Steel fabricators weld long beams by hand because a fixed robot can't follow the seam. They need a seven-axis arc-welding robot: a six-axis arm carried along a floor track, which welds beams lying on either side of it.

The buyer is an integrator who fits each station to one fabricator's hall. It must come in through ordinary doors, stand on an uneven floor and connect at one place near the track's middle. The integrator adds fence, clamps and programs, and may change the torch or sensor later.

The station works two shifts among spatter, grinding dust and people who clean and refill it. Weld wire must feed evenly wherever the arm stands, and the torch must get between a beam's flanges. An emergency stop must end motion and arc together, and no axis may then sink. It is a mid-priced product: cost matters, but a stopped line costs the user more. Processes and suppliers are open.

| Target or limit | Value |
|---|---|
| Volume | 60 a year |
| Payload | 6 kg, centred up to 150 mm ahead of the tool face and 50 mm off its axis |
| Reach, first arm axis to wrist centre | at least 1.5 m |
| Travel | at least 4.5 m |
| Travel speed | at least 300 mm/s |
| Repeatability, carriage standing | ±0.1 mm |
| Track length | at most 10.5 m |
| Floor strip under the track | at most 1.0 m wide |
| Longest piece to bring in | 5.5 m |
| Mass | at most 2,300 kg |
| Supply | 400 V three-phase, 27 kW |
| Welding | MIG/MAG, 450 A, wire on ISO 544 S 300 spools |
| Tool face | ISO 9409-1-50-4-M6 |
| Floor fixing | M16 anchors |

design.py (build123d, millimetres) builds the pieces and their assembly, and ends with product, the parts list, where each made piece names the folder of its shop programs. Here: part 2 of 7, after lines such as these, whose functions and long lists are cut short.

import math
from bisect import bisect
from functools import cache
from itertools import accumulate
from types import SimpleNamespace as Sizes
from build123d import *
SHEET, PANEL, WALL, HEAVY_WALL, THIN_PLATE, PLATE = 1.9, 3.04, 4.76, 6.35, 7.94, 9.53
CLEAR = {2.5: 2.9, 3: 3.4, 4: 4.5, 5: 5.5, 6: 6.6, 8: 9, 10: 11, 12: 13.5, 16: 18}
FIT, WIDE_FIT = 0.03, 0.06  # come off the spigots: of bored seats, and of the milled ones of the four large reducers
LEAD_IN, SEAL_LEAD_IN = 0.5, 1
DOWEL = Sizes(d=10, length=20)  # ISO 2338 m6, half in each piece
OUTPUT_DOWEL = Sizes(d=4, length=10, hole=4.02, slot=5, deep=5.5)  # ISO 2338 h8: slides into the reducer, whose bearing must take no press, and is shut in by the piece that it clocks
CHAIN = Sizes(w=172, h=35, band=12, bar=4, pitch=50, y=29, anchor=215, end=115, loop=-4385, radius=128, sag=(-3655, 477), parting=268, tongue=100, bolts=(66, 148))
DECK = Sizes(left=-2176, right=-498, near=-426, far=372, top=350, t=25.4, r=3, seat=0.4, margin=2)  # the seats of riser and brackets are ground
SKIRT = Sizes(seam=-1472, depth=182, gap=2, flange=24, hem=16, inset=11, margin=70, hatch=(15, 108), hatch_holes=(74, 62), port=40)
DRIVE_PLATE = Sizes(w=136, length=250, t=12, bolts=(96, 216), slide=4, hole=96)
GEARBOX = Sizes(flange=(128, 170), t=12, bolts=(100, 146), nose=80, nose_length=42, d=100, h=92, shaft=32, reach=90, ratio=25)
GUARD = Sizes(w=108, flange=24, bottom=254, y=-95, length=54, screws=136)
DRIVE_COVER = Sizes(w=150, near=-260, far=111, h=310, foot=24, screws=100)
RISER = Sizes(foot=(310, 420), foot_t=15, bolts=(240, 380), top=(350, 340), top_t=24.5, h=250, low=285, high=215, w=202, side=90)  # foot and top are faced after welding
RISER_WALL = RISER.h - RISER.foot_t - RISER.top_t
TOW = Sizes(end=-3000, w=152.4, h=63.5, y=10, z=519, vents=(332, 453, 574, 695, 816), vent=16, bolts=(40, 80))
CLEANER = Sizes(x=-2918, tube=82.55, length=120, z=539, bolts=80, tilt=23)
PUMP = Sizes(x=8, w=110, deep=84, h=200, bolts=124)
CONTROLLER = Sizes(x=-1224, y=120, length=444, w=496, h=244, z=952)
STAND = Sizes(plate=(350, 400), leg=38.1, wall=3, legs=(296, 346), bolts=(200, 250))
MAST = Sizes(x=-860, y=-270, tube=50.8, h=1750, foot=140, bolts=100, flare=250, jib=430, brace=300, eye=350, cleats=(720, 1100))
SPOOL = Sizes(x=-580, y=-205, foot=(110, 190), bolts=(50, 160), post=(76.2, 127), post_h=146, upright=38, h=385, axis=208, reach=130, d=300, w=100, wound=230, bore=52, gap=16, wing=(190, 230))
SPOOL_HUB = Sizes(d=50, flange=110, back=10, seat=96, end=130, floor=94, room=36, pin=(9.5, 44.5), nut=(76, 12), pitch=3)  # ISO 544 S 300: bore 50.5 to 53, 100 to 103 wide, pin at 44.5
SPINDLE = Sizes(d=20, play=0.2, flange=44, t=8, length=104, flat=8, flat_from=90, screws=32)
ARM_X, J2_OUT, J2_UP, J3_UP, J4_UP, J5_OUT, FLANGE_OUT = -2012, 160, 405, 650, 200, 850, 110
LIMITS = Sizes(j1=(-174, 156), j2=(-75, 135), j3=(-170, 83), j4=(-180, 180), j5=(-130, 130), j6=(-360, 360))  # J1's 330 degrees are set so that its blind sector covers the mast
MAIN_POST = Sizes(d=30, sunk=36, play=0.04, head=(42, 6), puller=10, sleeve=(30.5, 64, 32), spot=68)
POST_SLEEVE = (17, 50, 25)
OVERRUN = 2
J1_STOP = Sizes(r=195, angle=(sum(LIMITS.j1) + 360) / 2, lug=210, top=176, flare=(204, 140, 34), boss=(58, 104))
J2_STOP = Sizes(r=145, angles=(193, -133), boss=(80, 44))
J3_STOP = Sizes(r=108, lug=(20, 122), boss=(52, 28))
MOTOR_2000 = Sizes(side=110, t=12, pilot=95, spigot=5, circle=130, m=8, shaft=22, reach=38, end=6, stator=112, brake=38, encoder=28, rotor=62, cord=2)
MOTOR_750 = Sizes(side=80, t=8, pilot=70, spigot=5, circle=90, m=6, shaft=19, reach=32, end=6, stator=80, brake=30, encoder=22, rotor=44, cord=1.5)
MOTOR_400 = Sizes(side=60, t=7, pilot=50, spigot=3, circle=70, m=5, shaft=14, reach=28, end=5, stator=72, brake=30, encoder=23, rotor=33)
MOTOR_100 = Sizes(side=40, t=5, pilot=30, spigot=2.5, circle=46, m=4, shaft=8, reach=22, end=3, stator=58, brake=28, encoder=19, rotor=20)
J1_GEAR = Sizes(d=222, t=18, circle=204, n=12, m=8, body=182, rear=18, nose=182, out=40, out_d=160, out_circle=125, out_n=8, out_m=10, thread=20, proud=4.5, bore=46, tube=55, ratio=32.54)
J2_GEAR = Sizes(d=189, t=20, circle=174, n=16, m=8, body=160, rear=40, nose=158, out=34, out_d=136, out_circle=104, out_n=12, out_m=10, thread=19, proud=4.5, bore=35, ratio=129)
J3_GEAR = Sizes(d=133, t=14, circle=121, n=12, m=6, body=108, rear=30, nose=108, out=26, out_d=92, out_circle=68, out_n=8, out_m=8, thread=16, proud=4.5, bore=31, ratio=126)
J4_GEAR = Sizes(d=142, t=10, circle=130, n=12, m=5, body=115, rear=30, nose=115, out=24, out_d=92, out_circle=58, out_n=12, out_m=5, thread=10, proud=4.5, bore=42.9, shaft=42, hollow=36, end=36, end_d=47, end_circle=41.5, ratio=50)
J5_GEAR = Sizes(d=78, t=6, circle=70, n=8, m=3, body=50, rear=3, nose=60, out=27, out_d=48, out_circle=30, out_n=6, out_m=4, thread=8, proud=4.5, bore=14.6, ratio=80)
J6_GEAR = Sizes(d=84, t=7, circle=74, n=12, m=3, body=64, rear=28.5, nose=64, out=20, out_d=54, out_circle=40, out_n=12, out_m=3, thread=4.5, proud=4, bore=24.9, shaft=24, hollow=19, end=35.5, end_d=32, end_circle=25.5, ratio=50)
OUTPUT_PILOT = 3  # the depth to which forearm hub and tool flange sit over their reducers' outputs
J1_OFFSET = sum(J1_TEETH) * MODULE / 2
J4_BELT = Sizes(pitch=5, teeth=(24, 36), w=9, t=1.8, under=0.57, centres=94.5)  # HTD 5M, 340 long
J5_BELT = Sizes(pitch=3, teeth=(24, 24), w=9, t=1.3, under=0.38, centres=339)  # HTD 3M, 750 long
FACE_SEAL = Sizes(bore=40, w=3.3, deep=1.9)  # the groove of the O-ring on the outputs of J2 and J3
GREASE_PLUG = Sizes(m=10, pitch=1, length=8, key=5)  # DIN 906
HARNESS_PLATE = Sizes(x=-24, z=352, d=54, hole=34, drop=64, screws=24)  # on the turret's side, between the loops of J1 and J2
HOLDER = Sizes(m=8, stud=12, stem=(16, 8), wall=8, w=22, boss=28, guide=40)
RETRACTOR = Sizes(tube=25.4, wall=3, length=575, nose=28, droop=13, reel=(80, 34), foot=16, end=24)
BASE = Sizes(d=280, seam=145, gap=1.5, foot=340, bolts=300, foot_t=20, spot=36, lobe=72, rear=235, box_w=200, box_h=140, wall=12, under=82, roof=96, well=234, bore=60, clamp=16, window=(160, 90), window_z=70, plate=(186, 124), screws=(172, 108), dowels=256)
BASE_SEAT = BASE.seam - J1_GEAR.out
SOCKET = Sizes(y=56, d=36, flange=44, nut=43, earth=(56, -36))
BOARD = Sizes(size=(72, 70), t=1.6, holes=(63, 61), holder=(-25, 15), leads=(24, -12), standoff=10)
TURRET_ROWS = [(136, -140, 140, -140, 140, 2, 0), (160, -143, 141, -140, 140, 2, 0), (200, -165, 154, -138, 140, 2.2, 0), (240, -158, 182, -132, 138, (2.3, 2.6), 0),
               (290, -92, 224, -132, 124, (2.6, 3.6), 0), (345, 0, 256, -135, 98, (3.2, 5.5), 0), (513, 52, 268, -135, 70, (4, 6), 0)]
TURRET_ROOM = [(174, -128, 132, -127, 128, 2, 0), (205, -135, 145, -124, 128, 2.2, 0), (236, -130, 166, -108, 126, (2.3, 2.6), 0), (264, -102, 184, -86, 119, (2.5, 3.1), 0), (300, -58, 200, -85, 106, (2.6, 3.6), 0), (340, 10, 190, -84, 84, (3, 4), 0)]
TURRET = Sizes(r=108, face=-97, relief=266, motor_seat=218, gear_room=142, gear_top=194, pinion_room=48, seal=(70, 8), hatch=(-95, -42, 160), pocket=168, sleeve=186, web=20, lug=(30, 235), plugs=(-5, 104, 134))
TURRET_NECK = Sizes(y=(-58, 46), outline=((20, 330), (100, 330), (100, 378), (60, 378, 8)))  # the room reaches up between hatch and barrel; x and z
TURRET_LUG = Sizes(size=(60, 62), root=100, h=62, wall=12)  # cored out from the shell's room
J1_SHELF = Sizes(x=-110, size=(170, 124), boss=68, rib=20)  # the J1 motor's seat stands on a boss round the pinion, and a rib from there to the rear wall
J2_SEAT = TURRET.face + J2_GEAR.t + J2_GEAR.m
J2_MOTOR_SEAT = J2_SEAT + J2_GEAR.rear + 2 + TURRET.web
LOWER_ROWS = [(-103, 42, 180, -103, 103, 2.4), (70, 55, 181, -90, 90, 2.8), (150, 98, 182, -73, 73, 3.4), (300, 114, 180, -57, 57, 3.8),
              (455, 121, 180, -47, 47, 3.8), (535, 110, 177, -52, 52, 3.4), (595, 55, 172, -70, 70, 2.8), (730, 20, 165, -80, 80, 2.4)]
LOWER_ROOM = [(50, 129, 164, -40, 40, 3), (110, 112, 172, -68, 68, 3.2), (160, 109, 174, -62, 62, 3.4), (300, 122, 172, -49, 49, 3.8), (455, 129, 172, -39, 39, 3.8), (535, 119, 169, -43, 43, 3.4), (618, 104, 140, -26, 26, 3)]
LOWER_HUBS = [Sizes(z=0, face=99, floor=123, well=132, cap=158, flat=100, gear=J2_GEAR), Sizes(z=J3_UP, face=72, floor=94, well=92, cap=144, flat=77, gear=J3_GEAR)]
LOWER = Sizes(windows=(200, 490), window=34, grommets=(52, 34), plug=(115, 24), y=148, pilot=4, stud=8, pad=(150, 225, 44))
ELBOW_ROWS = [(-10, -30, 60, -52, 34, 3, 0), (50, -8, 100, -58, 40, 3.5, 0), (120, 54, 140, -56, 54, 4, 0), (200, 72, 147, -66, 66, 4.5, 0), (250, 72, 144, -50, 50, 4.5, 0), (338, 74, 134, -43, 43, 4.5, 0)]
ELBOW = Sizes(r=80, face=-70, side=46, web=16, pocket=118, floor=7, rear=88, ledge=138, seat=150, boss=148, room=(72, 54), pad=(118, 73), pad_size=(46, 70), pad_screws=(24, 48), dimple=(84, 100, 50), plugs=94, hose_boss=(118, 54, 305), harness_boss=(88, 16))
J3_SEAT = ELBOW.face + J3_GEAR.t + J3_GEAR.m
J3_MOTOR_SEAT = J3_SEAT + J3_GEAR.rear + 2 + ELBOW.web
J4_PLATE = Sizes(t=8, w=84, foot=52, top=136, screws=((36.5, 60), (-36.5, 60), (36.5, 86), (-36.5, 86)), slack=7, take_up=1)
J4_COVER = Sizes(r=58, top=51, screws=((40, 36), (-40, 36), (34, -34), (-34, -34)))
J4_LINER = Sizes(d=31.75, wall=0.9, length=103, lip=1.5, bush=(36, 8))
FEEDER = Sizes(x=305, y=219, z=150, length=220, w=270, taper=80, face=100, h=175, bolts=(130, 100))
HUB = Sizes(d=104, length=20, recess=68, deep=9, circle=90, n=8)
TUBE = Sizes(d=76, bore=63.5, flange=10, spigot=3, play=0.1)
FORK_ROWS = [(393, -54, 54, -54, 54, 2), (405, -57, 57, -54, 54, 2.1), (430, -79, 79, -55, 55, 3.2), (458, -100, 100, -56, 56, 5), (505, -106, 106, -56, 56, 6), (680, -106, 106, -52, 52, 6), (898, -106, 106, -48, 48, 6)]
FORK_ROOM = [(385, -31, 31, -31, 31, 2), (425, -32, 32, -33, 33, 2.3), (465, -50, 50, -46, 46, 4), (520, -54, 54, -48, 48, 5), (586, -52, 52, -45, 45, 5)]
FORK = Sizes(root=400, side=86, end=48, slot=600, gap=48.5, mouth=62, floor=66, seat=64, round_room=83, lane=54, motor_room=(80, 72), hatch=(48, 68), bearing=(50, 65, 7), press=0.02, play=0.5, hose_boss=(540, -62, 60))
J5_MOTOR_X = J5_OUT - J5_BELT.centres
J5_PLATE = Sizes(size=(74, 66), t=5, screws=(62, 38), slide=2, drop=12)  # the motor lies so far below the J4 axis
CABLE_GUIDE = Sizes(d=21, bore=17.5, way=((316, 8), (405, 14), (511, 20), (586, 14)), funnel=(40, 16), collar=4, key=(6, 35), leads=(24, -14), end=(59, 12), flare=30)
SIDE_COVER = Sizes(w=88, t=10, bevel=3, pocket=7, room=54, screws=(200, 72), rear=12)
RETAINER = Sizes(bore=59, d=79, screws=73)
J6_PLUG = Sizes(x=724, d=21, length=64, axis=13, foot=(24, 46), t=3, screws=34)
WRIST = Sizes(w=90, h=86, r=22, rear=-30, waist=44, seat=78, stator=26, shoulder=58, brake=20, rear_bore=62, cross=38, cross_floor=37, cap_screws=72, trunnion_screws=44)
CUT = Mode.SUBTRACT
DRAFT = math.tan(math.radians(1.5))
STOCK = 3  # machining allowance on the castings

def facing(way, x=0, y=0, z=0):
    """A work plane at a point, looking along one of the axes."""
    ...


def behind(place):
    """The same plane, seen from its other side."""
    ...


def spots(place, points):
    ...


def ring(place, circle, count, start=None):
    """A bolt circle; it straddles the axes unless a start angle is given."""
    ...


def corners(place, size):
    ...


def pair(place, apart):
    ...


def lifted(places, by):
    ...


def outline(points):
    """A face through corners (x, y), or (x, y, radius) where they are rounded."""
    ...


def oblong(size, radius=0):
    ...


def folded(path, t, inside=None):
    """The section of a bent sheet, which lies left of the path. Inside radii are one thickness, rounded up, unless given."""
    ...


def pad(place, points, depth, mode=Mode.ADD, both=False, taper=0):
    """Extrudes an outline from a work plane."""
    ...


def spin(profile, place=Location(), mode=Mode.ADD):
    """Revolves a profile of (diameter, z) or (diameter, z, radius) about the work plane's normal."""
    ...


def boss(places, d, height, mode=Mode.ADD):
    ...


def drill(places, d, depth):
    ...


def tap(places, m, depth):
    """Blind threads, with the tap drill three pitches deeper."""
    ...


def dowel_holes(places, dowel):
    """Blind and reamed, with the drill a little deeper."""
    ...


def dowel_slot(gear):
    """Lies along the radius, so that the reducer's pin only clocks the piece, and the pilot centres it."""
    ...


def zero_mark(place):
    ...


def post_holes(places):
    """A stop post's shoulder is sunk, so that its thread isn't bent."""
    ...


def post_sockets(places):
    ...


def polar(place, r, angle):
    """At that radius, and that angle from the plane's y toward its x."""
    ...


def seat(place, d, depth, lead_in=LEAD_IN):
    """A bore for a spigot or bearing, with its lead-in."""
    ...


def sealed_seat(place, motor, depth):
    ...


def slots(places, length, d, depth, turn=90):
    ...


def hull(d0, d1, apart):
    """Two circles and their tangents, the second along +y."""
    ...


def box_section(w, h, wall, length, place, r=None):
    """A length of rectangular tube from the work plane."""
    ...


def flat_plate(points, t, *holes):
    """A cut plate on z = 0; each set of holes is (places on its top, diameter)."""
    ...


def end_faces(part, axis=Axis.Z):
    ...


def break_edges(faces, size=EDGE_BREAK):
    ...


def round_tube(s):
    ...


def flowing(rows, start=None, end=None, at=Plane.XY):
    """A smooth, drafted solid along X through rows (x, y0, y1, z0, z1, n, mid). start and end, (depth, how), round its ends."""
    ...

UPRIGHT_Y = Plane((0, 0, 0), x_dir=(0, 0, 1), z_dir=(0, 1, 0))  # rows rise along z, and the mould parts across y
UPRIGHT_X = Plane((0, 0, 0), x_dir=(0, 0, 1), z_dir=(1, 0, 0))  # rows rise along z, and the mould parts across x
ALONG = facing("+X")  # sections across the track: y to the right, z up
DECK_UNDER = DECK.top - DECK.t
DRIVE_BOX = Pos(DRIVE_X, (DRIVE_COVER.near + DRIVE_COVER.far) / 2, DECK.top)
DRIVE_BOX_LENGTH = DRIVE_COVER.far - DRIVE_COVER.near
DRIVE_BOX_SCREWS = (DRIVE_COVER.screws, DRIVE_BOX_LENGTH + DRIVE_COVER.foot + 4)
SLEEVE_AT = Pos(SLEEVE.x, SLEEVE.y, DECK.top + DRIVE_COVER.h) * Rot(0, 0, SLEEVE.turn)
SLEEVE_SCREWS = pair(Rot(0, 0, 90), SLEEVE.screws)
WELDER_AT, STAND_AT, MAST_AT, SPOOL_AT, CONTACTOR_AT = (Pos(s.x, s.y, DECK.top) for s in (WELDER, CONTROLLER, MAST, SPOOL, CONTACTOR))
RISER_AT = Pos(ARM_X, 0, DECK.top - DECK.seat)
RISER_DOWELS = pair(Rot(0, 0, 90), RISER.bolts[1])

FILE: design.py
def make_skirt_hatch():
    """Shuts the greasing port from outside, on the skirt's weld nuts."""
    return flat_plate(oblong((SKIRT.hatch_holes[0] + 20, SKIRT.hatch_holes[1] + 20), 6), SHEET, (corners(Pos(0, 0, SHEET), SKIRT.hatch_holes), CLEAR[6] + 0.4))


def make_drive_plate():
    """Its slots set the pinion's backlash."""
    s = DRIVE_PLATE
    with BuildPart() as plate:
        pad(Location(), oblong((s.w, s.length), 8), s.t)
        seat(Pos(0, 0, s.t), GEARBOX.nose, s.t)
        drill(corners(Pos(0, 0, s.t), GEARBOX.bolts), 8, s.t)
        slots(corners(Pos(0, 0, s.t), s.bolts), s.slide, CLEAR[10], s.t)
    return plate.part


def make_pinion_guard():
    """Hangs under the deck, before both sides of the mesh."""
    half, tip, low = GUARD.w / 2, GUARD.w / 2 + GUARD.flange, GUARD.bottom - DECK_UNDER
    with BuildPart() as guard:
        pad(facing("-Y", y=GUARD.length / 2), folded([(-tip, -SHEET), (-half, -SHEET), (-half, low), (half, low), (half, -SHEET), (tip, -SHEET)], SHEET), GUARD.length)
        drill(pair(Location(), GUARD.screws), CLEAR[6] + 0.9, SHEET)
    return guard.part


def make_drive_hood():
    s, half = DRIVE_COVER, DRIVE_BOX_LENGTH / 2
    path = [(half + s.foot, SHEET), (half, SHEET), (half, s.h), (-half, s.h), (-half, SHEET), (-half - s.foot, SHEET)]
    with BuildPart() as hood:
        pad(facing("+X", SHEET - s.w / 2), folded(path, SHEET), s.w - 2 * SHEET)
        drill(corners(Pos(0, 0, SHEET), DRIVE_BOX_SCREWS), CLEAR[6] + 0.9, SHEET)
        drill([DRIVE_BOX.inverse() * SLEEVE_AT * p for p in SLEEVE_SCREWS], CLEAR[6], SHEET)
    return hood.part


def make_drive_side():
    """With a mouth for the cables and slots for the motor's air."""
    half, h = DRIVE_BOX_LENGTH / 2, DRIVE_COVER.h
    with BuildPart() as side:
        pad(Location(), [(-half, 1), (50, 1), (50, 110, 20), (165, 110, 20), (165, 1), (half, 1), (half, h, 4), (-half, h, 4)], SHEET)
        with BuildSketch():
            with Locations((-20, h - 70)):
                with GridLocations(0, 16, 1, 5):
                    SlotOverall(120, 6)
        extrude(amount=SHEET, mode=CUT)
    return side.part


# ---------------------------------------------------------------- Riser and tow arm
PUMP_SEAT = facing("-Y", PUMP.x, -RISER.top[1] / 2, RISER.top_t / 2)
TOW_LENGTH = ARM_X - RISER.side - PLATE - TOW.end
TOW_AT = Pos(TOW.end, TOW.y, TOW.z)
TOW_BOLTS = corners(Pos(CHAIN.end / 2, CHAIN.y - TOW.y, TOW.h / 2), TOW.bolts)
CLEANER_AT = Pos(CLEANER.x, TOW.y - TOW.w / 2 - CLEANER.tube / 2, CLEANER.z + CLEANER.tube / 2)


BASE_DOWELS = corners(Location(), (BASE.dowels,) * 2)[::3]
RISER_TOP_OUTLINE = oblong(RISER.top, 15)


def make_riser_foot():
    return flat_plate(oblong(RISER.foot, 15), RISER.foot_t, (corners(Pos(0, 0, RISER.foot_t), RISER.bolts), CLEAR[12]), (lifted(RISER_DOWELS, RISER.foot_t), DOWEL.d))


def make_riser_top():
    with BuildPart() as plate:
        pad(Location(), RISER_TOP_OUTLINE, RISER.top_t)
        break_edges(end_faces(plate))
        drill(corners(Pos(0, 0, RISER.top_t), (BASE.bolts,) * 2), 16, RISER.top_t)
        drill(lifted(BASE_DOWELS, RISER.top_t), DOWEL.d, RISER.top_t)
        tap(pair(PUMP_SEAT, PUMP.bolts), 6, 14)
    return plate.part


def make_riser_face():
    return flat_plate([(-RISER.low / 2, 0), (RISER.low / 2, 0), (RISER.high / 2, RISER_WALL), (-RISER.high / 2, RISER_WALL)], PLATE)


def make_riser_side():
    """The chain's cables pass through its window."""
    with BuildPart() as side:
        pad(Pos(0, RISER_WALL / 2), oblong((RISER.w, RISER_WALL)), PLATE)
        pad(Pos(TOW.y, TOW.z - RISER_AT.position.Z - RISER.foot_t), oblong((TOW.w - 24, TOW.h - 16), 12), PLATE, CUT)
    return side.part


def make_tow_arm():
    with BuildPart() as arm:
        box_section(TOW.w, TOW.h, WALL, TOW_LENGTH, ALONG)
        drill([facing("-Y", x, -TOW.w / 2, 10) for x in TOW.vents], TOW.vent, WALL)
        drill(TOW_BOLTS, CLEAR[6], WALL)
    return arm.part


def make_cleaner_mount():
    with BuildPart() as mount:
        box_section(CLEANER.tube, CLEANER.tube, HEAVY_WALL, CLEANER.length, facing("+X", -CLEANER.length / 2, 0, -CLEANER.tube / 2))
        drill(pair(Location(), CLEANER.bolts), CLEAR[8], HEAVY_WALL)
    return mount.part


# ---------------------------------------------------------------- Stand, mast and spool holder
STAND_LEG = CONTROLLER.z - DECK.top - 2 * HEAVY_WALL
MAST_LENGTH = MAST.h - PLATE - PANEL
JIB_AT = MAST_AT * Pos(0, MAST.tube / 2, MAST.h - PANEL - MAST.tube / 2)
JIB_EYE = facing("-Z", 0, MAST.eye, -MAST.tube / 2)
MAST_CLEATS = [facing("-Y", 0, -MAST.tube / 2, z) for z in MAST.cleats]
SPOOL_UPRIGHT = SPOOL_AT * facing("+X", SPOOL.upright, 0, HEAVY_WALL)
SPINDLE_AT = SPOOL_UPRIGHT * Pos(0, SPOOL.axis - HEAVY_WALL, PLATE)
JOURNAL = SPINDLE.d - SPINDLE.play
SPINDLE_PROFILE = [(0, 0), (SPINDLE.flange, 0), (SPINDLE.flange, SPINDLE.t), (JOURNAL, SPINDLE.t), (JOURNAL, SPINDLE.length - 1), (JOURNAL - 2, SPINDLE.length), (0, SPINDLE.length)]
SPRING_SEAT = SPOOL_HUB.floor + PANEL
SPOOL_SHELF = SPOOL_AT * Pos(SPOOL.upright + PLATE + SPOOL.gap + SPOOL.w / 2, 0, SPOOL.h + HEAVY_WALL)
GUIDE = Sizes(y=70, bolts=36)


def make_stand_plate():
    """Foot and top of the controller's stand."""
    with BuildPart() as plate:
        pad(Location(), oblong(STAND.plate, 10), HEAVY_WALL)
        pad(Location(), oblong((150, 200), 20), HEAVY_WALL, CUT)
        drill(corners(Pos(0, 0, HEAVY_WALL), STAND.bolts), CLEAR[8], HEAVY_WALL)
    return plate.part


def make_stand_leg():
    with BuildPart() as leg:
        box_section(STAND.leg, STAND.leg, STAND.wall, STAND_LEG, Location())
    return leg.part


def make_mast():
    with BuildPart() as mast:
        box_section(MAST.tube, MAST.tube, WALL, MAST_LENGTH, Location())
        drill(MAST_CLEATS, CLEAR[10], WALL)
    return mast.part


def make_mast_foot():
    return flat_plate(oblong((MAST.foot,) * 2, 8), PLATE, (corners(Pos(0, 0, PLATE), (MAST.bolts,) * 2), CLEAR[10]))


def make_mast_gusset():
    wide = (MAST.foot - MAST.tube) / 2 - 3
    return flat_plate([(0, 0), (wide, 0), (wide, 15), (6, MAST.flare), (0, MAST.flare)], HEAVY_WALL)


def make_mast_cap():
    return flat_plate(oblong((MAST.tube + 22, MAST.tube), 4), PANEL)


def make_jib():
    with BuildPart() as jib:
        box_section(MAST.tube, MAST.tube, WALL, MAST.jib, facing("+Y"))
        drill([JIB_EYE], CLEAR[8], WALL)
    return jib.part


def make_jib_brace():
    return flat_plate([(0, 0), (MAST.brace, 0), (MAST.brace, -12), (12, -MAST.brace * 0.8), (0, -MAST.brace * 0.8)], HEAVY_WALL)


def make_spool_foot():
    """Its toe runs out under the upright's wing, beside the deck's screws."""
    x, y, toe, tip = SPOOL.foot[0] / 2, SPOOL.foot[1] / 2, SPOOL.upright - 5, -SPOOL.wing[0] - 6
    return flat_plate([(-x, -y, 8), (toe, -y, 8), (toe, tip, 8), (x, tip, 8), (x, y, 8), (-x, y, 8)], HEAVY_WALL, (corners(Pos(0, 0, HEAVY_WALL), SPOOL.bolts), CLEAR[8]))


def make_spool_cheek():
    """One of two; they brace the upright."""
    back = -SPOOL.post[0]
    return flat_plate([(0, 0), (0, SPOOL.h - 20), (-12, SPOOL.h - 20), (back - 10, SPOOL.post_h), (back - 10, 0)], HEAVY_WALL)


def make_spool_upright():
    """Its wing slopes down to the deck's front corner."""
    high, half, (out, up) = SPOOL.h - HEAVY_WALL, SPOOL.post[1] / 2, SPOOL.wing
    return flat_plate([(-out, 0), (half, 0), (half, high), (-half, high), (-half, up, 20), (-out, 15)], PLATE, (ring(Pos(0, SPOOL.axis - HEAVY_WALL, PLATE), SPINDLE.screws, 4), CLEAR[6]))


def make_spool_shelf():
    """Reaches over the spool and carries the wire straightener."""
    back, side = -PLATE - SPOOL.gap - SPOOL.w / 2 - 12, SPOOL.post[1] / 2
    return flat_plate([(back, -side, 4), (-40, -side, 10), (30, side - 40, 10), (30, GUIDE.y + 24, 10), (back, GUIDE.y + 24, 4)], HEAVY_WALL,
                      ([Pos(0, GUIDE.y, HEAVY_WALL)], 10.5), (pair(Pos(0, GUIDE.y, HEAVY_WALL), GUIDE.bolts), 5))


def spindle_flat(play=0):
    """What the flat takes off the spindle's end."""
    return [(SPINDLE.flat + play, -SPINDLE.d), (SPINDLE.d, -SPINDLE.d), (SPINDLE.d, SPINDLE.d), (SPINDLE.flat + play, SPINDLE.d)]


def make_spindle():
    """The spool's hub turns on it."""
    with BuildPart() as spindle:
        spin(SPINDLE_PROFILE)
        pad(Pos(0, 0, SPINDLE.flat_from), spindle_flat(), SPINDLE.length, CUT)
        drill(ring(facing("-Z"), SPINDLE.screws, 4), 6, SPINDLE.t)
        tap([Pos(0, 0, SPINDLE.length)], 10, 26)
    return spindle.part


def make_spool_washer():
    """Keyed to the spindle's flat, so that the hub can't turn the brake's spring and screw."""
    with BuildPart() as washer:
        with BuildSketch():
            Circle(SPOOL_HUB.room / 2 - 1)
            with BuildSketch(mode=CUT):
                Circle(SPINDLE.d / 2 + SPINDLE.play)
                add(outline(spindle_flat(SPINDLE.play)), mode=CUT)
        extrude(amount=PANEL)
    return washer.part


# ---------------------------------------------------------------- Base
BASE_BOLTS = corners(Pos(0, 0, BASE.foot_t), (BASE.bolts, BASE.bolts))
BASE_REAR = facing("-X", -BASE.rear, 0, BASE.window_z)
J1_OUTPUT_HOLES = ring(facing("-Z", z=BASE.under), J1_GEAR.out_circle, J1_GEAR.out_n)
J1_POST = Rot(0, 0, J1_STOP.angle) * Pos(J1_STOP.r, 0, BASE.seam - BASE.gap)
BASE_DOWEL_HOLES = [p * facing("-Z") for p in BASE_DOWELS]


@cache
def base_skin():
    """The base as it is poured: drum, four feet and the connector box."""
    top, corner = BASE.seam - BASE.gap + STOCK, BASE.foot / 2 - BASE.bolts / 2
    with BuildPart() as skin:
        spin([(0, -STOCK), (BASE.d + 10, -STOCK), (BASE.d, top), (0, top)])
        for turn in range(45, 360, 90):
            for z, d, reach in ((-STOCK, 2 * corner, 0), (BASE.foot_t, 2 * corner - 3, 0), (BASE.lobe, 24, 76)):
                with BuildSketch(Rot(0, 0, turn) * Pos(0, 0, z)):
                    with Locations((0, 100)):
                        add(hull(d + 62 - z / 3, d, BASE.bolts / 2**0.5 - 100 - reach))
            loft(ruled=True)
        box = BASE.rear + STOCK - 1 + BASE.box_h * DRAFT
        pad(Pos(0, 0, -STOCK), [(-box, -BASE.box_w / 2 - 4, 8), (-60, -BASE.box_w / 2 - 4), (-60, BASE.box_w / 2 + 4), (-box, BASE.box_w / 2 + 4, 8)], BASE.box_h + STOCK, taper=1.5)
        spin([(0, -8), (MAIN_POST.sleeve[1] + 2, -8), (MAIN_POST.sleeve[1], STOCK), (0, STOCK)], J1_POST)
    return skin.part


@cache
def base_room():
    """The cored room under the reducer, and the way from it to the connector plate."""
    with BuildPart() as room:
        pad(BASE_REAR * Pos(0, 0, 40), oblong(BASE.window, 12), -BASE.rear + 50)
        boss([Pos(0, 0, BASE.roof)], BASE.well + 26, 60, CUT)
        drill([J1_POST], J1_STOP.boss[0], J1_POST.position.Z - J1_STOP.boss[1])
        spin([(0, -STOCK), (BASE.d - 2 * BASE.wall + 6, -STOCK), (BASE.d - 2 * BASE.wall, BASE.roof, 10), (178, BASE.roof, 6), (164, BASE.under - 2, 4), (0, BASE.under - 2)])
    return room.part


def make_base():
    top = Pos(0, 0, BASE.seam - BASE.gap)
    with BuildPart() as base:
        add(base_skin())
        add(base_room(), mode=CUT)
        split(bisect_by=Plane.XY)
        split(bisect_by=Plane(top), keep=Keep.BOTTOM)
        split(bisect_by=Plane(BASE_REAR), keep=Keep.BOTTOM)
        drill([top], BASE.well, BASE.seam - BASE.gap - BASE_SEAT - 4)
        seat(Pos(0, 0, BASE_SEAT + 4), J1_GEAR.out_d, 4)
        drill([Pos(0, 0, BASE_SEAT)], BASE.bore, 30)
        boss([Pos(0, 0, BASE.under - 5)], J1_GEAR.out_circle + 25, 5, CUT)
        drill(J1_OUTPUT_HOLES, CLEAR[J1_GEAR.out_m], BASE_SEAT - BASE.under)
        boss(BASE_BOLTS, BASE.spot, BASE.lobe, CUT)
        drill(BASE_BOLTS, CLEAR[16], BASE.foot_t)
        tap(corners(BASE_REAR, BASE.screws), 5, 10)
        dowel_holes(BASE_DOWEL_HOLES, DOWEL)
        post_sockets([J1_POST])
        zero_mark(facing("+Y", 0, BASE.d / 2, BASE.seam - 7))
    return base.part


MAIN_SHANK = MAIN_POST.d - MAIN_POST.play
MAIN_POST_TOP = MAIN_POST.sleeve[2] + MAIN_POST.head[1]
MAIN_POST_PROFILE = [(0, -MAIN_POST.sunk), (MAIN_SHANK - 2, -MAIN_POST.sunk), (MAIN_SHANK, 1 - MAIN_POST.sunk), (MAIN_SHANK, MAIN_POST.sleeve[2]), (MAIN_POST.head[0], MAIN_POST.sleeve[2]),
                     (MAIN_POST.head[0], MAIN_POST_TOP - 1), (MAIN_POST.head[0] - 2, MAIN_POST_TOP), (0, MAIN_POST_TOP)]


def make_main_stop_post():
    """z = 0 is its socket's mouth; the thread in its head draws it out, to be renewed after a crash."""
    with BuildPart() as post:
        spin(MAIN_POST_PROFILE)
        tap([Pos(0, 0, MAIN_POST_TOP)], MAIN_POST.puller, 14)
    return post.part


def make_connector_plate():
    top = Pos(0, 0, PANEL)
    return flat_plate(oblong(BASE.plate, 6), PANEL, (corners(top, BASE.screws), CLEAR[5]), (pair(top, 2 * SOCKET.y), SOCKET.d + 0.5), (corners(top, BOARD.holes), 3), (spots(top, [SOCKET.earth]), 6))


def make_battery_board():
    holder = Pos(*BOARD.holder, BOARD.t)
    return flat_plate(oblong(BOARD.size, 3), BOARD.t, (corners(Pos(0, 0, BOARD.t), BOARD.holes), 3.2), (spots(holder, [(2.75, 6), (49.23, -6)]), 2.64))


# ---------------------------------------------------------------- Turret
J1_CASE = facing("-Z", z=BASE.seam)
J1_MOTOR = facing("-Z", -J1_OFFSET, 0, TURRET.motor_seat)
J2_CASE = facing("-Y", J2_OUT, J2_SEAT, J2_UP)
J2_MOTOR = facing("-Y", J2_OUT, J2_MOTOR_SEAT, J2_UP)


def motor_holes(place, s):
    return ring(behind(place), s.circle, 4)


J1_PLUGS = pair(Pos(TURRET.plugs[0], 0, TURRET.motor_seat + STOCK) * Rot(0, 0, 90), TURRET.plugs[1])  # each grease bath is filled through one hole, and vented through the other
J2_PLUGS = ring(behind(J2_MOTOR), TURRET.plugs[2], 2)
J2_POSTS = [polar(facing("-Y", J2_OUT, TURRET.face, J2_UP), J2_STOP.r, angle) for angle in J2_STOP.angles]
J1_LUG = J1_STOP.r * math.sin(math.radians(J1_STOP.angle - LIMITS.j1[1] - OVERRUN)) - MAIN_POST.sleeve[1] / 2  # half its width
HARNESS_SEAT = facing("-Y", HARNESS_PLATE.x, TURRET.face, HARNESS_PLATE.z)
HARNESS_SCREWS = pair(Pos(0, -HARNESS_PLATE.drop), HARNESS_PLATE.screws)
LUG_ROOT = facing("-Y", TURRET.lug[0], -TURRET_LUG.root, TURRET.lug[1])


def hatch_outline():
    """The opening over the J1 motor and the cable tube."""
    rear, front, d = TURRET.hatch
    return [(rear - d, -d / 2), (front + d / 2, -d / 2, d / 2), (front + d / 2, d / 2, d / 2), (rear - d, d / 2)]


@cache
def turret_skin():
    nose, root, wide = J1_STOP.flare
    with BuildPart() as skin:
        add(flowing(TURRET_ROWS, end=(TURRET.r, "z"), at=UPRIGHT_Y))
        pad(facing("-X", 300), [(TURRET.face - STOCK, -600), (TURRET.face - STOCK, -TURRET.relief, 12), (-200, -TURRET.relief + 100), (-200, -600)], 600, CUT)
        pad(LUG_ROOT, oblong(TURRET_LUG.size, 8), TURRET_LUG.h, taper=3)  # cast lug
        for way in (1, -1):
            pad(facing("-Y"), [(120, BASE.seam - 9), (J1_STOP.lug, BASE.seam - 9), (J1_STOP.lug, J1_STOP.top, 6), (120, J1_STOP.top + 8)], way * J1_LUG, taper=2)
            loft([facing("-Y", y=way * y) * outline([(110, BASE.seam - 8 + lean), (tip, BASE.seam - 8 + lean), (tip, J1_STOP.top - 2 - lean), (110, J1_STOP.top + 4 - lean)])
                  for y, tip, lean in ((0, nose, 0), (wide, root, 2))], ruled=True)  # the lug flares to its root
    return skin.part


@cache
def turret_room():
    """The cored hollow of the shell, open to the rear."""
    with BuildPart() as room:
        add(flowing(TURRET_ROOM, at=UPRIGHT_Y))
        pad(facing("-Y", y=TURRET_NECK.y[1]), TURRET_NECK.outline, TURRET_NECK.y[1] - TURRET_NECK.y[0])
        spin([(0, 160), (TURRET.gear_room + 30, 160), (TURRET.gear_room + 24, TURRET.motor_seat + STOCK, 8), (0, TURRET.motor_seat + STOCK)], mode=CUT)
        pad(Pos(J1_SHELF.x, 0, TURRET.gear_top), oblong(J1_SHELF.size, 14), TURRET.motor_seat + STOCK - TURRET.gear_top, CUT)
        extrude(Pos(-J1_OFFSET, 0, 160) * Rot(0, 0, 90) * hull(J1_SHELF.boss, J1_SHELF.rib, J1_SHELF.boss), amount=TURRET.motor_seat - 160, dir=(0, 0, 1), mode=CUT)
        pad(LUG_ROOT * Pos(0, 0, -TURRET_LUG.wall), oblong([v - 2 * TURRET_LUG.wall for v in TURRET_LUG.size], 8), TURRET_LUG.h, taper=3)
        spin([(0, -160), (TURRET.sleeve, -160), (TURRET.sleeve, 30), (2 * TURRET.r, 45), (2 * TURRET.r, 120), (0, 120)], facing("-Y", J2_OUT, 0, J2_UP), CUT)
        drill(lifted(J2_POSTS, 50), J2_STOP.boss[0], J2_STOP.boss[1] + 50)
        pad(Pos(0, 0, TURRET.motor_seat + STOCK), hatch_outline(), 330)
    return room.part


@cache
def motor_pocket():
    """The cored pocket in which the J2 motor is sunk."""
    with BuildPart() as pocket:
        spin([(0, STOCK), (TURRET.pocket, STOCK, 4), (TURRET.pocket + 6, 190), (0, 190)], behind(J2_MOTOR))
    return pocket.part


def make_turret():
    seal_d, seal_w = TURRET.seal
    with BuildPart() as turret:
        add(turret_skin())
        add(turret_room(), mode=CUT)
        add(motor_pocket(), mode=CUT)
        split(bisect_by=Plane.XY.offset(BASE.seam))
        seat(J1_CASE, J1_GEAR.body, J1_GEAR.rear + 2, SEAL_LEAD_IN)
        drill([J1_CASE], TURRET.gear_room, TURRET.gear_top - BASE.seam)
        seat(facing("-Z", z=TURRET.gear_top), seal_d, seal_w)
        drill([facing("-Z", z=TURRET.gear_top)], J1_GEAR.tube + 4, 32)
        tap(ring(J1_CASE, J1_GEAR.circle, J1_GEAR.n), J1_GEAR.m, 15)
        pad(behind(J1_MOTOR), oblong((MOTOR_2000.side + 6,) * 2, 10), STOCK + 1, CUT)
        sealed_seat(behind(J1_MOTOR), MOTOR_2000, MOTOR_2000.spigot + 1)
        drill([behind(J1_MOTOR)], TURRET.pinion_room, TURRET.motor_seat - BASE.seam - J1_GEAR.rear)
        tap(motor_holes(J1_MOTOR, MOTOR_2000), MOTOR_2000.m, 13)
        drill(J1_PLUGS, GREASE_PLUG.m, TURRET.motor_seat + STOCK - TURRET.gear_top)
        pad(facing("-Y", J2_OUT, TURRET.face, TURRET.relief + 202), oblong((600, 400)), 20, CUT)
        boss([J2_CASE], J2_GEAR.d + 3, J2_SEAT - TURRET.face, CUT)
        seat(J2_CASE, J2_GEAR.body, J2_GEAR.rear + 2, SEAL_LEAD_IN)
        tap(ring(J2_CASE, J2_GEAR.circle, J2_GEAR.n), J2_GEAR.m, 18)
        boss([behind(J2_MOTOR)], TURRET.pocket - 12, STOCK + 1, CUT)
        sealed_seat(behind(J2_MOTOR), MOTOR_2000, TURRET.web)
        tap(motor_holes(J2_MOTOR, MOTOR_2000), MOTOR_2000.m, 13)
        drill(J2_PLUGS, GREASE_PLUG.m, TURRET.web)
        boss(J2_POSTS, MAIN_POST.spot, 50, CUT)
        post_sockets(J2_POSTS)
        tap([HARNESS_SEAT * p for p in HARNESS_SCREWS], 6, 10)
        zero_mark(facing("+Y", 0, BASE.d / 2, BASE.seam + 6))
        zero_mark(facing("+X", J2_OUT + TURRET.r - 3, TURRET.face + 7, J2_UP))
    return turret.part


def make_harness_plate():
    """Its bush grips the harness where that leaves the turret."""
    s, top = HARNESS_PLATE, Pos(0, 0, PANEL)
    return flat_plate([(-s.d / 2, -s.drop - 10, 6), (s.d / 2, -s.drop - 10, 6), (s.d / 2, s.d / 2, 24), (-s.d / 2, s.d / 2, 24)], PANEL, ([top], s.hole), (lifted(HARNESS_SCREWS, PANEL), CLEAR[6]))


# ---------------------------------------------------------------- Lower arm
def hub_floor(hub):
    return facing("-Y", 0, -hub.floor, hub.z)


def hub_holes(hub):
    return ring(hub_floor(hub), hub.gear.out_circle, hub.gear.out_n)


LOWER_WINDOWS = [facing("-X", 0, -LOWER.y, z) for z in LOWER.windows]
LOWER_PORT = facing("+X", 0, -LOWER.y, LOWER.plug[0])
J3_POST = facing("+Y", 0, -LOWER_HUBS[1].face, J3_UP - J3_STOP.r)


@cache
def lower_arm_skin():
    with BuildPart() as skin:
        add(flowing(LOWER_ROWS, start=(-LOWER_ROWS[0][0], "dome"), end=(LOWER_ROWS[-1][0] - J3_UP, "dome"), at=UPRIGHT_X))
        low, face = J3_UP - J3_STOP.r - J3_STOP.boss[1], STOCK + 1 - LOWER_HUBS[1].face
        for way in (1, -1):
            pad(facing("+X"), [(-126, low - 30), (face, low, 6), (face, J3_UP - 60), (-126, J3_UP - 60)], way * J3_STOP.boss[0] / 2, taper=3)  # boss of the J3 stop
            pad(facing("+X"), [(-125, LOWER.pad[0]), (-LOWER_HUBS[0].face - 1, LOWER.pad[0] + 8), (-LOWER_HUBS[0].face - 1, LOWER.pad[1], 6), (-121, LOWER.pad[1] + 12)], way * LOWER.pad[2], taper=3)  # raised pad over the shoulder
        for hub in LOWER_HUBS:  # flats for the vises
            for way, side in (("+X", 1), ("-X", -1)):
                pad(facing(way, side * hub.flat, -hub.face, hub.z), oblong((200, 240)), 10, CUT)
    return skin.part

@cache
def lower_arm_room():
    """The cored hollow, with the wells for the hub screws and the windows for the harness."""
    with BuildPart() as room:
        add(flowing(LOWER_ROOM, at=UPRIGHT_X))
        for hub in LOWER_HUBS:
            spin([(0, STOCK), (hub.well, STOCK, 3), (hub.well, 215 - hub.floor), (0, 215 - hub.floor)], hub_floor(hub))
        boss(LOWER_WINDOWS, LOWER.window, 95)
        boss([LOWER_PORT], LOWER.plug[1], 110)
    return room.part


def make_lower_arm():
    with BuildPart() as arm:
        add(lower_arm_skin())
        add(lower_arm_room(), mode=CUT)
        for hub in LOWER_HUBS:
            face = facing("+Y", 0, -hub.face, hub.z)
            pad(face, oblong((260, 500)), 100, CUT)
            seat(face, hub.gear.out_d, LOWER.pilot)
            boss([hub_floor(hub)], hub.well - 6, STOCK + 1, CUT)
            boss([facing("-Y", 0, -hub.cap, hub.z)], hub.well + 6, 40, CUT)
            drill(hub_holes(hub), CLEAR[hub.gear.out_m], hub.floor - hub.face - LOWER.pilot)
            tap([hub_floor(hub)], 6, LOWER.stud + 1)
            spin([(FACE_SEAL.bore + w, -LOWER.pilot - z) for w, z in ((0, 0), (2 * FACE_SEAL.w, 0), (2 * FACE_SEAL.w, FACE_SEAL.deep), (0, FACE_SEAL.deep))], face, CUT)
        post_holes([J3_POST])
        for hub, way, side in zip(LOWER_HUBS, ("+X", "-X"), (1, -1)):
            zero_mark(facing(way, side * hub.flat, -hub.face - 7, hub.z))
    return arm.part


def hub_cap(hub):
    """Closes the well over the hub's screws."""
    with BuildPart() as cap:
        boss([Location()], hub.well + 5, PANEL)
        drill([Pos(0, 0, PANEL)], CLEAR[6], PANEL)
    return cap.part


def make_shoulder_cap():
    return hub_cap(LOWER_HUBS[0])


def make_elbow_cap():
    return hub_cap(LOWER_HUBS[1])


# ---------------------------------------------------------------- Elbow
J3_CASE = facing("-Y", y=J3_SEAT)
J3_MOTOR = facing("-Y", y=J3_MOTOR_SEAT)
J4_CASE = facing("+X", ELBOW.seat, 0, J4_UP)
ELBOW_REAR = facing("+X", ELBOW.rear, 0, J4_UP)
J4_MOTOR = ELBOW_REAR * Pos(0, J4_BELT.centres, -J4_PLATE.t)
FEEDER_PAD = facing("+Y", *ELBOW.pad, J4_UP)
ELBOW_RING, ELBOW_GRIP = facing("+Y", *ELBOW.hose_boss), facing("-X", -ELBOW.harness_boss[0], ELBOW.harness_boss[1])
J3_PLUGS = ring(behind(J3_MOTOR), ELBOW.plugs, 2)
J3_LUG_LEAD = math.degrees(math.asin((J3_STOP.lug[0] + POST_SLEEVE[1]) / 2 / J3_STOP.r)) + OVERRUN
J3_LUGS = [Rot(0, angle, 0) * facing("-Y") for angle in (180 - LIMITS.j3[1] - J3_LUG_LEAD, J3_LUG_LEAD - 180 - LIMITS.j3[0])]


@cache
def elbow_skin():
    face, d = ELBOW.face - STOCK, 2 * ELBOW.r
    with BuildPart() as skin:
        spin([(0, face), (d + 2 * face * DRAFT, face), (d, 0), (d - 8, ELBOW.side, 12), (0, ELBOW.side)], facing("+Y"))
        add(flowing(ELBOW_ROWS, end=(43, "y"), at=UPRIGHT_Y))
        spin([(0, -60), (84, -60), (ELBOW.boss, -36, 16), (ELBOW.boss, 6), (0, 6)], J4_CASE)
        for place in J3_LUGS:
            pad(place * Pos(0, J3_STOP.lug[1] / 2), oblong((J3_STOP.lug[0] + 3, J3_STOP.lug[1]), 6), -face, taper=1.5)
        pad(FEEDER_PAD * Pos(0, 0, -36), oblong((ELBOW.pad_size[0] + 4, ELBOW.pad_size[1] + 4), 10), 36 + STOCK, taper=3)
        spin([(0, -ELBOW.hose_boss[1]), (HOLDER.boss + 3, -ELBOW.hose_boss[1]), (HOLDER.boss, 0), (0, 0)], ELBOW_RING)
        extrude(facing("-X", 20 - ELBOW.harness_boss[0]) * Rot(0, 0, -90) * hull(HOLDER.boss + 2, HOLDER.boss, ELBOW.harness_boss[1]), amount=20 + STOCK, dir=(-1, 0, 0))
        x, z, d = ELBOW.dimple
        for way in ("+Y", "-Y"):
            spin([(0, 8), (d - 14, 8, 8), (d, 90), (0, 90)], facing(way, x + 8, 0, z), CUT)
    return skin.part


@cache
def elbow_pocket():
    """The pocket in which the J3 motor is sunk."""
    with BuildPart() as pocket:
        spin([(0, ELBOW.floor), (ELBOW.pocket, ELBOW.floor, 3), (ELBOW.pocket + 4, 90), (0, 90)], behind(J3_MOTOR))
    return pocket.part


def make_elbow():
    with BuildPart() as elbow:
        add(elbow_skin())
        add(elbow_pocket(), mode=CUT)
        split(bisect_by=Plane(facing("-Y", y=ELBOW.face)), keep=Keep.BOTTOM)
        boss([J3_CASE], J3_GEAR.d + 3, J3_SEAT - ELBOW.face, CUT)
        seat(J3_CASE, J3_GEAR.body, J3_GEAR.rear + 2, SEAL_LEAD_IN)
        tap(ring(J3_CASE, J3_GEAR.circle, J3_GEAR.n), J3_GEAR.m, 14)
        boss([behind(J3_MOTOR)], ELBOW.pocket - 8, ELBOW.floor + 1, CUT)
        sealed_seat(behind(J3_MOTOR), MOTOR_750, ELBOW.web)
        tap(motor_holes(J3_MOTOR, MOTOR_750), MOTOR_750.m, 10)
        drill(J3_PLUGS, GREASE_PLUG.m, ELBOW.web)
        split(bisect_by=Plane(J4_CASE), keep=Keep.BOTTOM)
        seat(J4_CASE, J4_GEAR.body, J4_GEAR.rear + 1.5)
        tap(ring(J4_CASE, J4_GEAR.circle, J4_GEAR.n), J4_GEAR.m, 12)
        pad(ELBOW_REAR, [(-90, ELBOW.ledge - J4_UP), (90, ELBOW.ledge - J4_UP), (90, 160), (-90, 160)], -50, CUT)
        extrude(ELBOW_REAR * hull(*ELBOW.room, J4_BELT.centres), amount=ELBOW.seat - ELBOW.rear - J4_GEAR.rear - 1.5, mode=CUT)
        tap([behind(p) for p in spots(ELBOW_REAR, J4_PLATE.screws + J4_COVER.screws)], 5, 11)
        split(bisect_by=Plane(FEEDER_PAD), keep=Keep.BOTTOM)
        tap(corners(FEEDER_PAD, ELBOW.pad_screws), 6, 16)
        split(bisect_by=Plane(ELBOW_GRIP), keep=Keep.BOTTOM)
        tap([ELBOW_RING, ELBOW_GRIP], HOLDER.m, HOLDER.stud + 2)
        zero_mark(facing("-X", 2 - ELBOW.r, ELBOW.face + 6))
        zero_mark(facing("-Y", ELBOW.seat - 6, ELBOW.face, J4_UP))
    return elbow.part


def make_j4_plate():
    """Carries the J4 motor; its slots give the slack to slip the belt on, and set its tension; z = 0 lies on the elbow."""
    s, motor = J4_PLATE, Pos(0, J4_BELT.centres, -J4_PLATE.t)
    with BuildPart() as plate:
        pad(Location(), [(-s.w / 2, s.foot, 2), (s.w / 2, s.foot, 2), (s.w / 2, s.top, 32), (-s.w / 2, s.top, 32)], -s.t)
        seat(behind(motor), MOTOR_400.pilot, s.t)
        drill(motor_holes(motor, MOTOR_400), MOTOR_400.m, s.t)
        slots(spots(Pos(0, (s.slack - s.take_up) / 2), s.screws), s.slack + s.take_up, CLEAR[5], s.t)
    return plate.part


def make_j4_cover():
    """Closes the belt room when the belt is on, and holds the liner against a shoulder."""
    s, t = J4_COVER, J4_PLATE.t
    with BuildPart() as cover:
        pad(Location(), [(-s.r, -s.r, 50), (s.r, -s.r, 50), (s.r, 20, 30), (J4_PLATE.w / 2 + 6, s.top, 3), (-J4_PLATE.w / 2 - 6, s.top, 3), (-s.r, 20, 30)], -t)
        seat(Location(), J4_LINER.d + 0.1, t - J4_LINER.lip)
        drill([Location()], J4_LINER.d - 2 * J4_LINER.wall, t)
        drill(spots(Location(), s.screws), CLEAR[5], t)
    return cover.part


def make_j4_liner():
    return round_tube(J4_LINER)


FEEDER_SHELF = Pos(FEEDER.x, FEEDER.y, FEEDER.z)


def make_feeder_bracket():
    """In the elbow's frame: an angle whose upright lies on the pad."""
    x0, x1, top = ELBOW.pad[0] - 30, FEEDER.x + FEEDER.bolts[0] / 2 + 16, J4_UP + 40
    with BuildPart() as bracket:
        pad(facing("+X", x0), folded([(ELBOW.pad[1], top), (ELBOW.pad[1], FEEDER.z - THIN_PLATE), (FEEDER.y + FEEDER.bolts[1] / 2 + 13, FEEDER.z - THIN_PLATE)], THIN_PLATE, 11), x1 - x0)
        pad(facing("-Y", y=ELBOW.pad[1] + 20), [(x0 + 70, top), (x1, top), (x1, FEEDER.z + 36)], 30, CUT)
        pad(Pos(0, 0, FEEDER.z - 10), [(x0, 120), (x0 + 130, 320), (x0, 320)], 20, CUT)
        drill(lifted(corners(FEEDER_PAD, ELBOW.pad_screws), THIN_PLATE), CLEAR[6], THIN_PLATE)
        drill(corners(FEEDER_SHELF, FEEDER.bolts), CLEAR[6], THIN_PLATE)
    return bracket.part


BRACKET_SCREWS = sorted(lifted(corners(FEEDER_PAD, ELBOW.pad_screws), THIN_PLATE), key=lambda p: round(p.position.Z))  # the lower two hold the retractor's arm as well
RETRACTOR_ARM = Pos(ELBOW.pad[0], ELBOW.pad[1] + THIN_PLATE + RETRACTOR.tube / 2, J4_UP - ELBOW.pad_screws[1] / 2) * Rot(0, -RETRACTOR.droop, 0)
REEL_SEAT = Pos(RETRACTOR.nose + RETRACTOR.end - RETRACTOR.length, 0, RETRACTOR.tube / 2)


def make_retractor_arm():
    """Droops under the hoses' bight; its screws bear inside, on the wall that lies on the feeder's bracket."""
    s, screws = RETRACTOR, [RETRACTOR_ARM.inverse() * p for p in BRACKET_SCREWS[:2]]
    with BuildPart() as arm:
        box_section(s.tube, s.tube, s.wall, s.length, facing("-X", s.nose))
        drill(lifted(screws, s.wall), CLEAR[6], s.wall)
        drill(lifted(screws, s.tube), 11, s.wall)
        drill([REEL_SEAT], CLEAR[8], s.tube)
    return arm.part


# ---------------------------------------------------------------- Forearm
HUB_X = ELBOW.seat + J4_GEAR.out
TUBE_LENGTH = FORK.root - HUB_X - HUB.length
HUB_PROFILE = [(J4_GEAR.bore + 2, 0), (J4_GEAR.out_d, 0), (J4_GEAR.out_d, LEAD_IN - OUTPUT_PILOT), (J4_GEAR.out_d + 2 * LEAD_IN, -OUTPUT_PILOT), (HUB.d - 2, -OUTPUT_PILOT), (HUB.d, 1 - OUTPUT_PILOT), (HUB.d, HUB.length),
               (HUB.recess + 2 * LEAD_IN, HUB.length), (HUB.recess, HUB.length - LEAD_IN), (HUB.recess, HUB.length - HUB.deep), (J4_LINER.bush[0] + 2 * LEAD_IN, HUB.length - HUB.deep),
               (J4_LINER.bush[0], HUB.length - HUB.deep - LEAD_IN), (J4_LINER.bush[0], 2), (J4_GEAR.bore + 2, 2)]
TUBE_END = [(TUBE.bore, -TUBE.spigot), (HUB.recess - TUBE.play - 2 * LEAD_IN, -TUBE.spigot), (HUB.recess - TUBE.play, LEAD_IN - TUBE.spigot), (HUB.recess - TUBE.play, 0), (HUB.d, 0), (HUB.d, TUBE.flange), (TUBE.d, TUBE.flange, 2)]
TUBE_PROFILE = TUBE_END + [(p[0], TUBE_LENGTH - p[1], *p[2:]) for p in TUBE_END[::-1]]
TUBE_HOLES = ring(Pos(0, 0, TUBE.flange), HUB.circle, HUB.n) + ring(facing("-Z", z=TUBE_LENGTH - TUBE.flange), HUB.circle, HUB.n)
FORK_ROOT = facing("-X", FORK.root)
J5_CASE = facing("-Y", J5_OUT, FORK.seat + J5_GEAR.t)
J5_MOTOR = facing("+Y", J5_MOTOR_X, FORK.seat)
J5_SLOPE = math.asin(J5_PLATE.drop / J5_BELT.centres)
J5_SHAFT = facing("+Y", J5_OUT - J5_BELT.centres * math.cos(J5_SLOPE), FORK.seat, -J5_PLATE.drop)
FORK_RING = Pos(*FORK.hose_boss)
GUIDE_SEAT = TUBE.spigot + CABLE_GUIDE.collar
GUIDE_KEY = facing("-X", FORK.root, 0, -CABLE_GUIDE.key[1])
COVER_SEATS = [facing(way, J5_OUT - J5_BELT.centres / 2, side * FORK.side) for way, side in (("+Y", 1), ("-Y", -1))]
IDLE_SEAT = facing("-Y", J5_OUT, -FORK.seat)
RETAINER_SCREWS = ring(IDLE_SEAT, RETAINER.screws, 4)
J6_PLUG_SEAT = facing("-Y", J6_PLUG.x, -FORK.floor)
J6_PLUG_SCREWS = pair(Rot(0, 0, 90), J6_PLUG.screws)


def make_forearm_hub():
    """Piloted and dowelled on the reducer's output; a bush in its bore carries the liner's far end."""
    slot = dowel_slot(J4_GEAR)
    with BuildPart() as hub:
        spin(HUB_PROFILE)
        drill(ring(Pos(0, 0, HUB.length - HUB.deep), J4_GEAR.out_circle, J4_GEAR.out_n), CLEAR[J4_GEAR.out_m], HUB.length - HUB.deep)
        tap(ring(Pos(0, 0, HUB.length), HUB.circle, HUB.n), 6, 13)
        extrude(slot, amount=OUTPUT_DOWEL.deep, mode=CUT)
        zero_mark(facing("-X", -HUB.d / 2, 0, 3))
    return hub.part


def make_forearm_tube():
    with BuildPart() as tube:
        spin(TUBE_PROFILE)
        drill(TUBE_HOLES, CLEAR[6], TUBE.flange)
    return tube.part


@cache
def fork_skin():
    with BuildPart() as skin:
        add(flowing(FORK_ROWS, end=(FORK.end, "y")))
        for amount in (70, -70):
            pad(Location(), [(FORK.slot, -FORK.gap, 30), (950, -FORK.gap), (950, FORK.gap), (FORK.slot, FORK.gap, 30)], amount, CUT, taper=-1.5)
        spin([(0, -16), (HOLDER.boss + 3, -16), (HOLDER.boss, 0), (0, 0)], FORK_RING)
    return skin.part


@cache
def fork_room():
    """The cored hollow of the body, and the belt and cable lanes in the prongs."""
    with BuildPart() as room:
        add(flowing(FORK_ROOM))
        boss([facing("+X", FORK.slot - 30)], FORK.mouth, 70)
        for way, side in (("+Y", 1), ("-Y", -1)):
            with BuildSketch(facing(way, 0, side * FORK.floor)) as lane:
                with Locations((J5_OUT, 0)):
                    Circle(FORK.round_room / 2)
                with Locations((J5_OUT - J5_BELT.centres / 2, 0)):
                    Rectangle(J5_BELT.centres, FORK.lane)
                with Locations((J5_MOTOR_X, 0)):
                    RectangleRounded(*FORK.motor_room, 10)
            extrude(amount=50)
            pad(facing(way, J5_MOTOR_X, side * 40), oblong(FORK.hatch, 6), 30)
    return room.part


def make_fork():
    bore, outer, width = FORK.bearing
    with BuildPart() as fork:
        add(fork_skin())
        add(fork_room(), mode=CUT)
        split(bisect_by=Plane(FORK_ROOT), keep=Keep.BOTTOM)
        seat(FORK_ROOT, HUB.recess, GUIDE_SEAT)
        drill([GUIDE_KEY], CABLE_GUIDE.key[0], GUIDE_SEAT)
        tap([FORK_RING], HOLDER.m, HOLDER.stud + 2)
        tap(ring(FORK_ROOT, HUB.circle, HUB.n), 6, 13)
        for place in COVER_SEATS:
            split(bisect_by=Plane(place), keep=Keep.BOTTOM)
            tap(corners(place, SIDE_COVER.screws), 4, 9)
        drive, idle = facing("+Y", J5_OUT, FORK.seat), IDLE_SEAT
        boss([drive, idle], J5_GEAR.d + 2, STOCK, CUT)
        seat(drive, J5_GEAR.nose, 20)
        tap(ring(drive, J5_GEAR.circle, J5_GEAR.n), J5_GEAR.m, 8)
        seat(idle, outer + FIT, width + FORK.play)
        drill([idle], outer - 4, 20)
        pad(J5_MOTOR, oblong((J5_PLATE.size[0] + 4, J5_PLATE.size[1] + 4), 9), STOCK, CUT)
        drill(corners(J5_MOTOR, J5_PLATE.screws), 4, 20)
        tap(RETAINER_SCREWS, 3, 8)
        tap([J6_PLUG_SEAT * p for p in J6_PLUG_SCREWS], 4, 9)
        zero_mark(Pos(J5_OUT, FORK.gap + 8, FORK.end))
    return fork.part


def make_bearing_retainer():
    """Keeps the idle bearing's outer ring in its seat, where it floats."""
    with BuildPart() as retainer:
        spin([(RETAINER.bore, 0), (RETAINER.d, 0), (RETAINER.d, SHEET), (RETAINER.bore, SHEET)])
        drill(ring(Pos(0, 0, SHEET), RETAINER.screws, 4), CLEAR[3], SHEET)
    return retainer.part


def make_j5_plate():
    """Carries the J5 motor, whose axis is its origin; its slots set the belt's tension."""
    s, middle = J5_PLATE, Pos(0, -J5_PLATE.drop)
    with BuildPart() as plate:
        pad(middle, oblong(s.size, 8), s.t)
        seat(facing("-Z"), MOTOR_100.pilot, s.t)
        drill(motor_holes(Location(), MOTOR_100), MOTOR_100.m, s.t)
        slots(corners(middle * Pos(0, 0, s.t), s.screws), s.slide, CLEAR[4], s.t, 0)
    return plate.part


def make_cable_guide():
    """In the fork's frame. The forearm tube clamps its keyed collar, whose window passes the leads of J5 and J6; its far end closes the fork's mouth."""
    s = CABLE_GUIDE
    (wide, deep), (end_d, end_t) = s.funnel, s.end
    rear, front = (facing(way, x, 0, z) for way, (x, z) in (("-X", s.way[0]), ("+X", s.way[-1])))
    collar = facing("+X", FORK.root + TUBE.spigot)
    with BuildPart() as guide:
        with BuildLine(Plane.XZ) as line:
            Spline(*s.way, tangents=[(1, 0), (1, 0)])
        with BuildSketch(rear):
            Circle(s.d / 2)
        sweep(path=line.line)
        spin([(0, 0), (s.d, 0), (wide + s.d - s.bore, deep), (0, deep)], rear)
        boss([collar], HUB.recess - 0.4, s.collar)
        boss([collar * Pos(0, -s.key[1])], s.key[0] - 0.4, s.collar)
        boss([collar * Pos(0, s.leads[1])], s.leads[0], s.collar, CUT)
        boss([facing("+X", s.way[-1][0] - 1)], end_d, end_t + 1)
        with BuildSketch(rear):
            Circle(s.bore / 2)
        sweep(path=line.line, mode=CUT)
        spin([(0, 0), (s.bore, 0), (wide, deep), (0, deep)], rear, CUT)
        spin([(0, 0), (s.bore, 0), (s.bore + 2, end_t, 5), (s.flare, end_t), (s.flare, end_t + 1), (0, end_t + 1)], front, CUT)
    return guide.part


def make_side_cover():
    """Its rear end reaches over the corners of the motor's room."""
    with BuildPart() as cover:
        with BuildSketch():
            with Locations((-SIDE_COVER.rear / 2, 0)):
                SlotCenterToCenter(J5_BELT.centres + SIDE_COVER.rear, SIDE_COVER.w)
        extrude(amount=SIDE_COVER.t)
        chamfer(cover.faces().sort_by(Axis.Z)[-1].edges(), SIDE_COVER.bevel)
        with BuildSketch():
            SlotCenterToCenter(J5_BELT.centres, SIDE_COVER.room)
        extrude(amount=SIDE_COVER.pocket, mode=CUT)
        drill(corners(Pos(0, 0, SIDE_COVER.t), SIDE_COVER.screws), CLEAR[4], SIDE_COVER.t)
        drill(corners(Pos(0, 0, SIDE_COVER.t), SIDE_COVER.screws), 8, 4)
    return cover.part


# ---------------------------------------------------------------- Wrist
J6_CASE = facing("+X", WRIST.seat)
WRIST_REAR = facing("-X", WRIST.rear)
WRIST_IDLE = facing("-Y", y=-WRIST.w / 2)
J5_OUTPUT_HOLES = ring(facing("-Y", y=WRIST.cross_floor), J5_GEAR.out_circle, J5_GEAR.out_n)
J5_PILOT = WRIST.w / 2 - (FORK.seat + J5_GEAR.t - J5_GEAR.out)
J6_INPUT = WRIST.seat - J6_GEAR.end
FLANGE_T = FLANGE_OUT - WRIST.seat - J6_GEAR.out
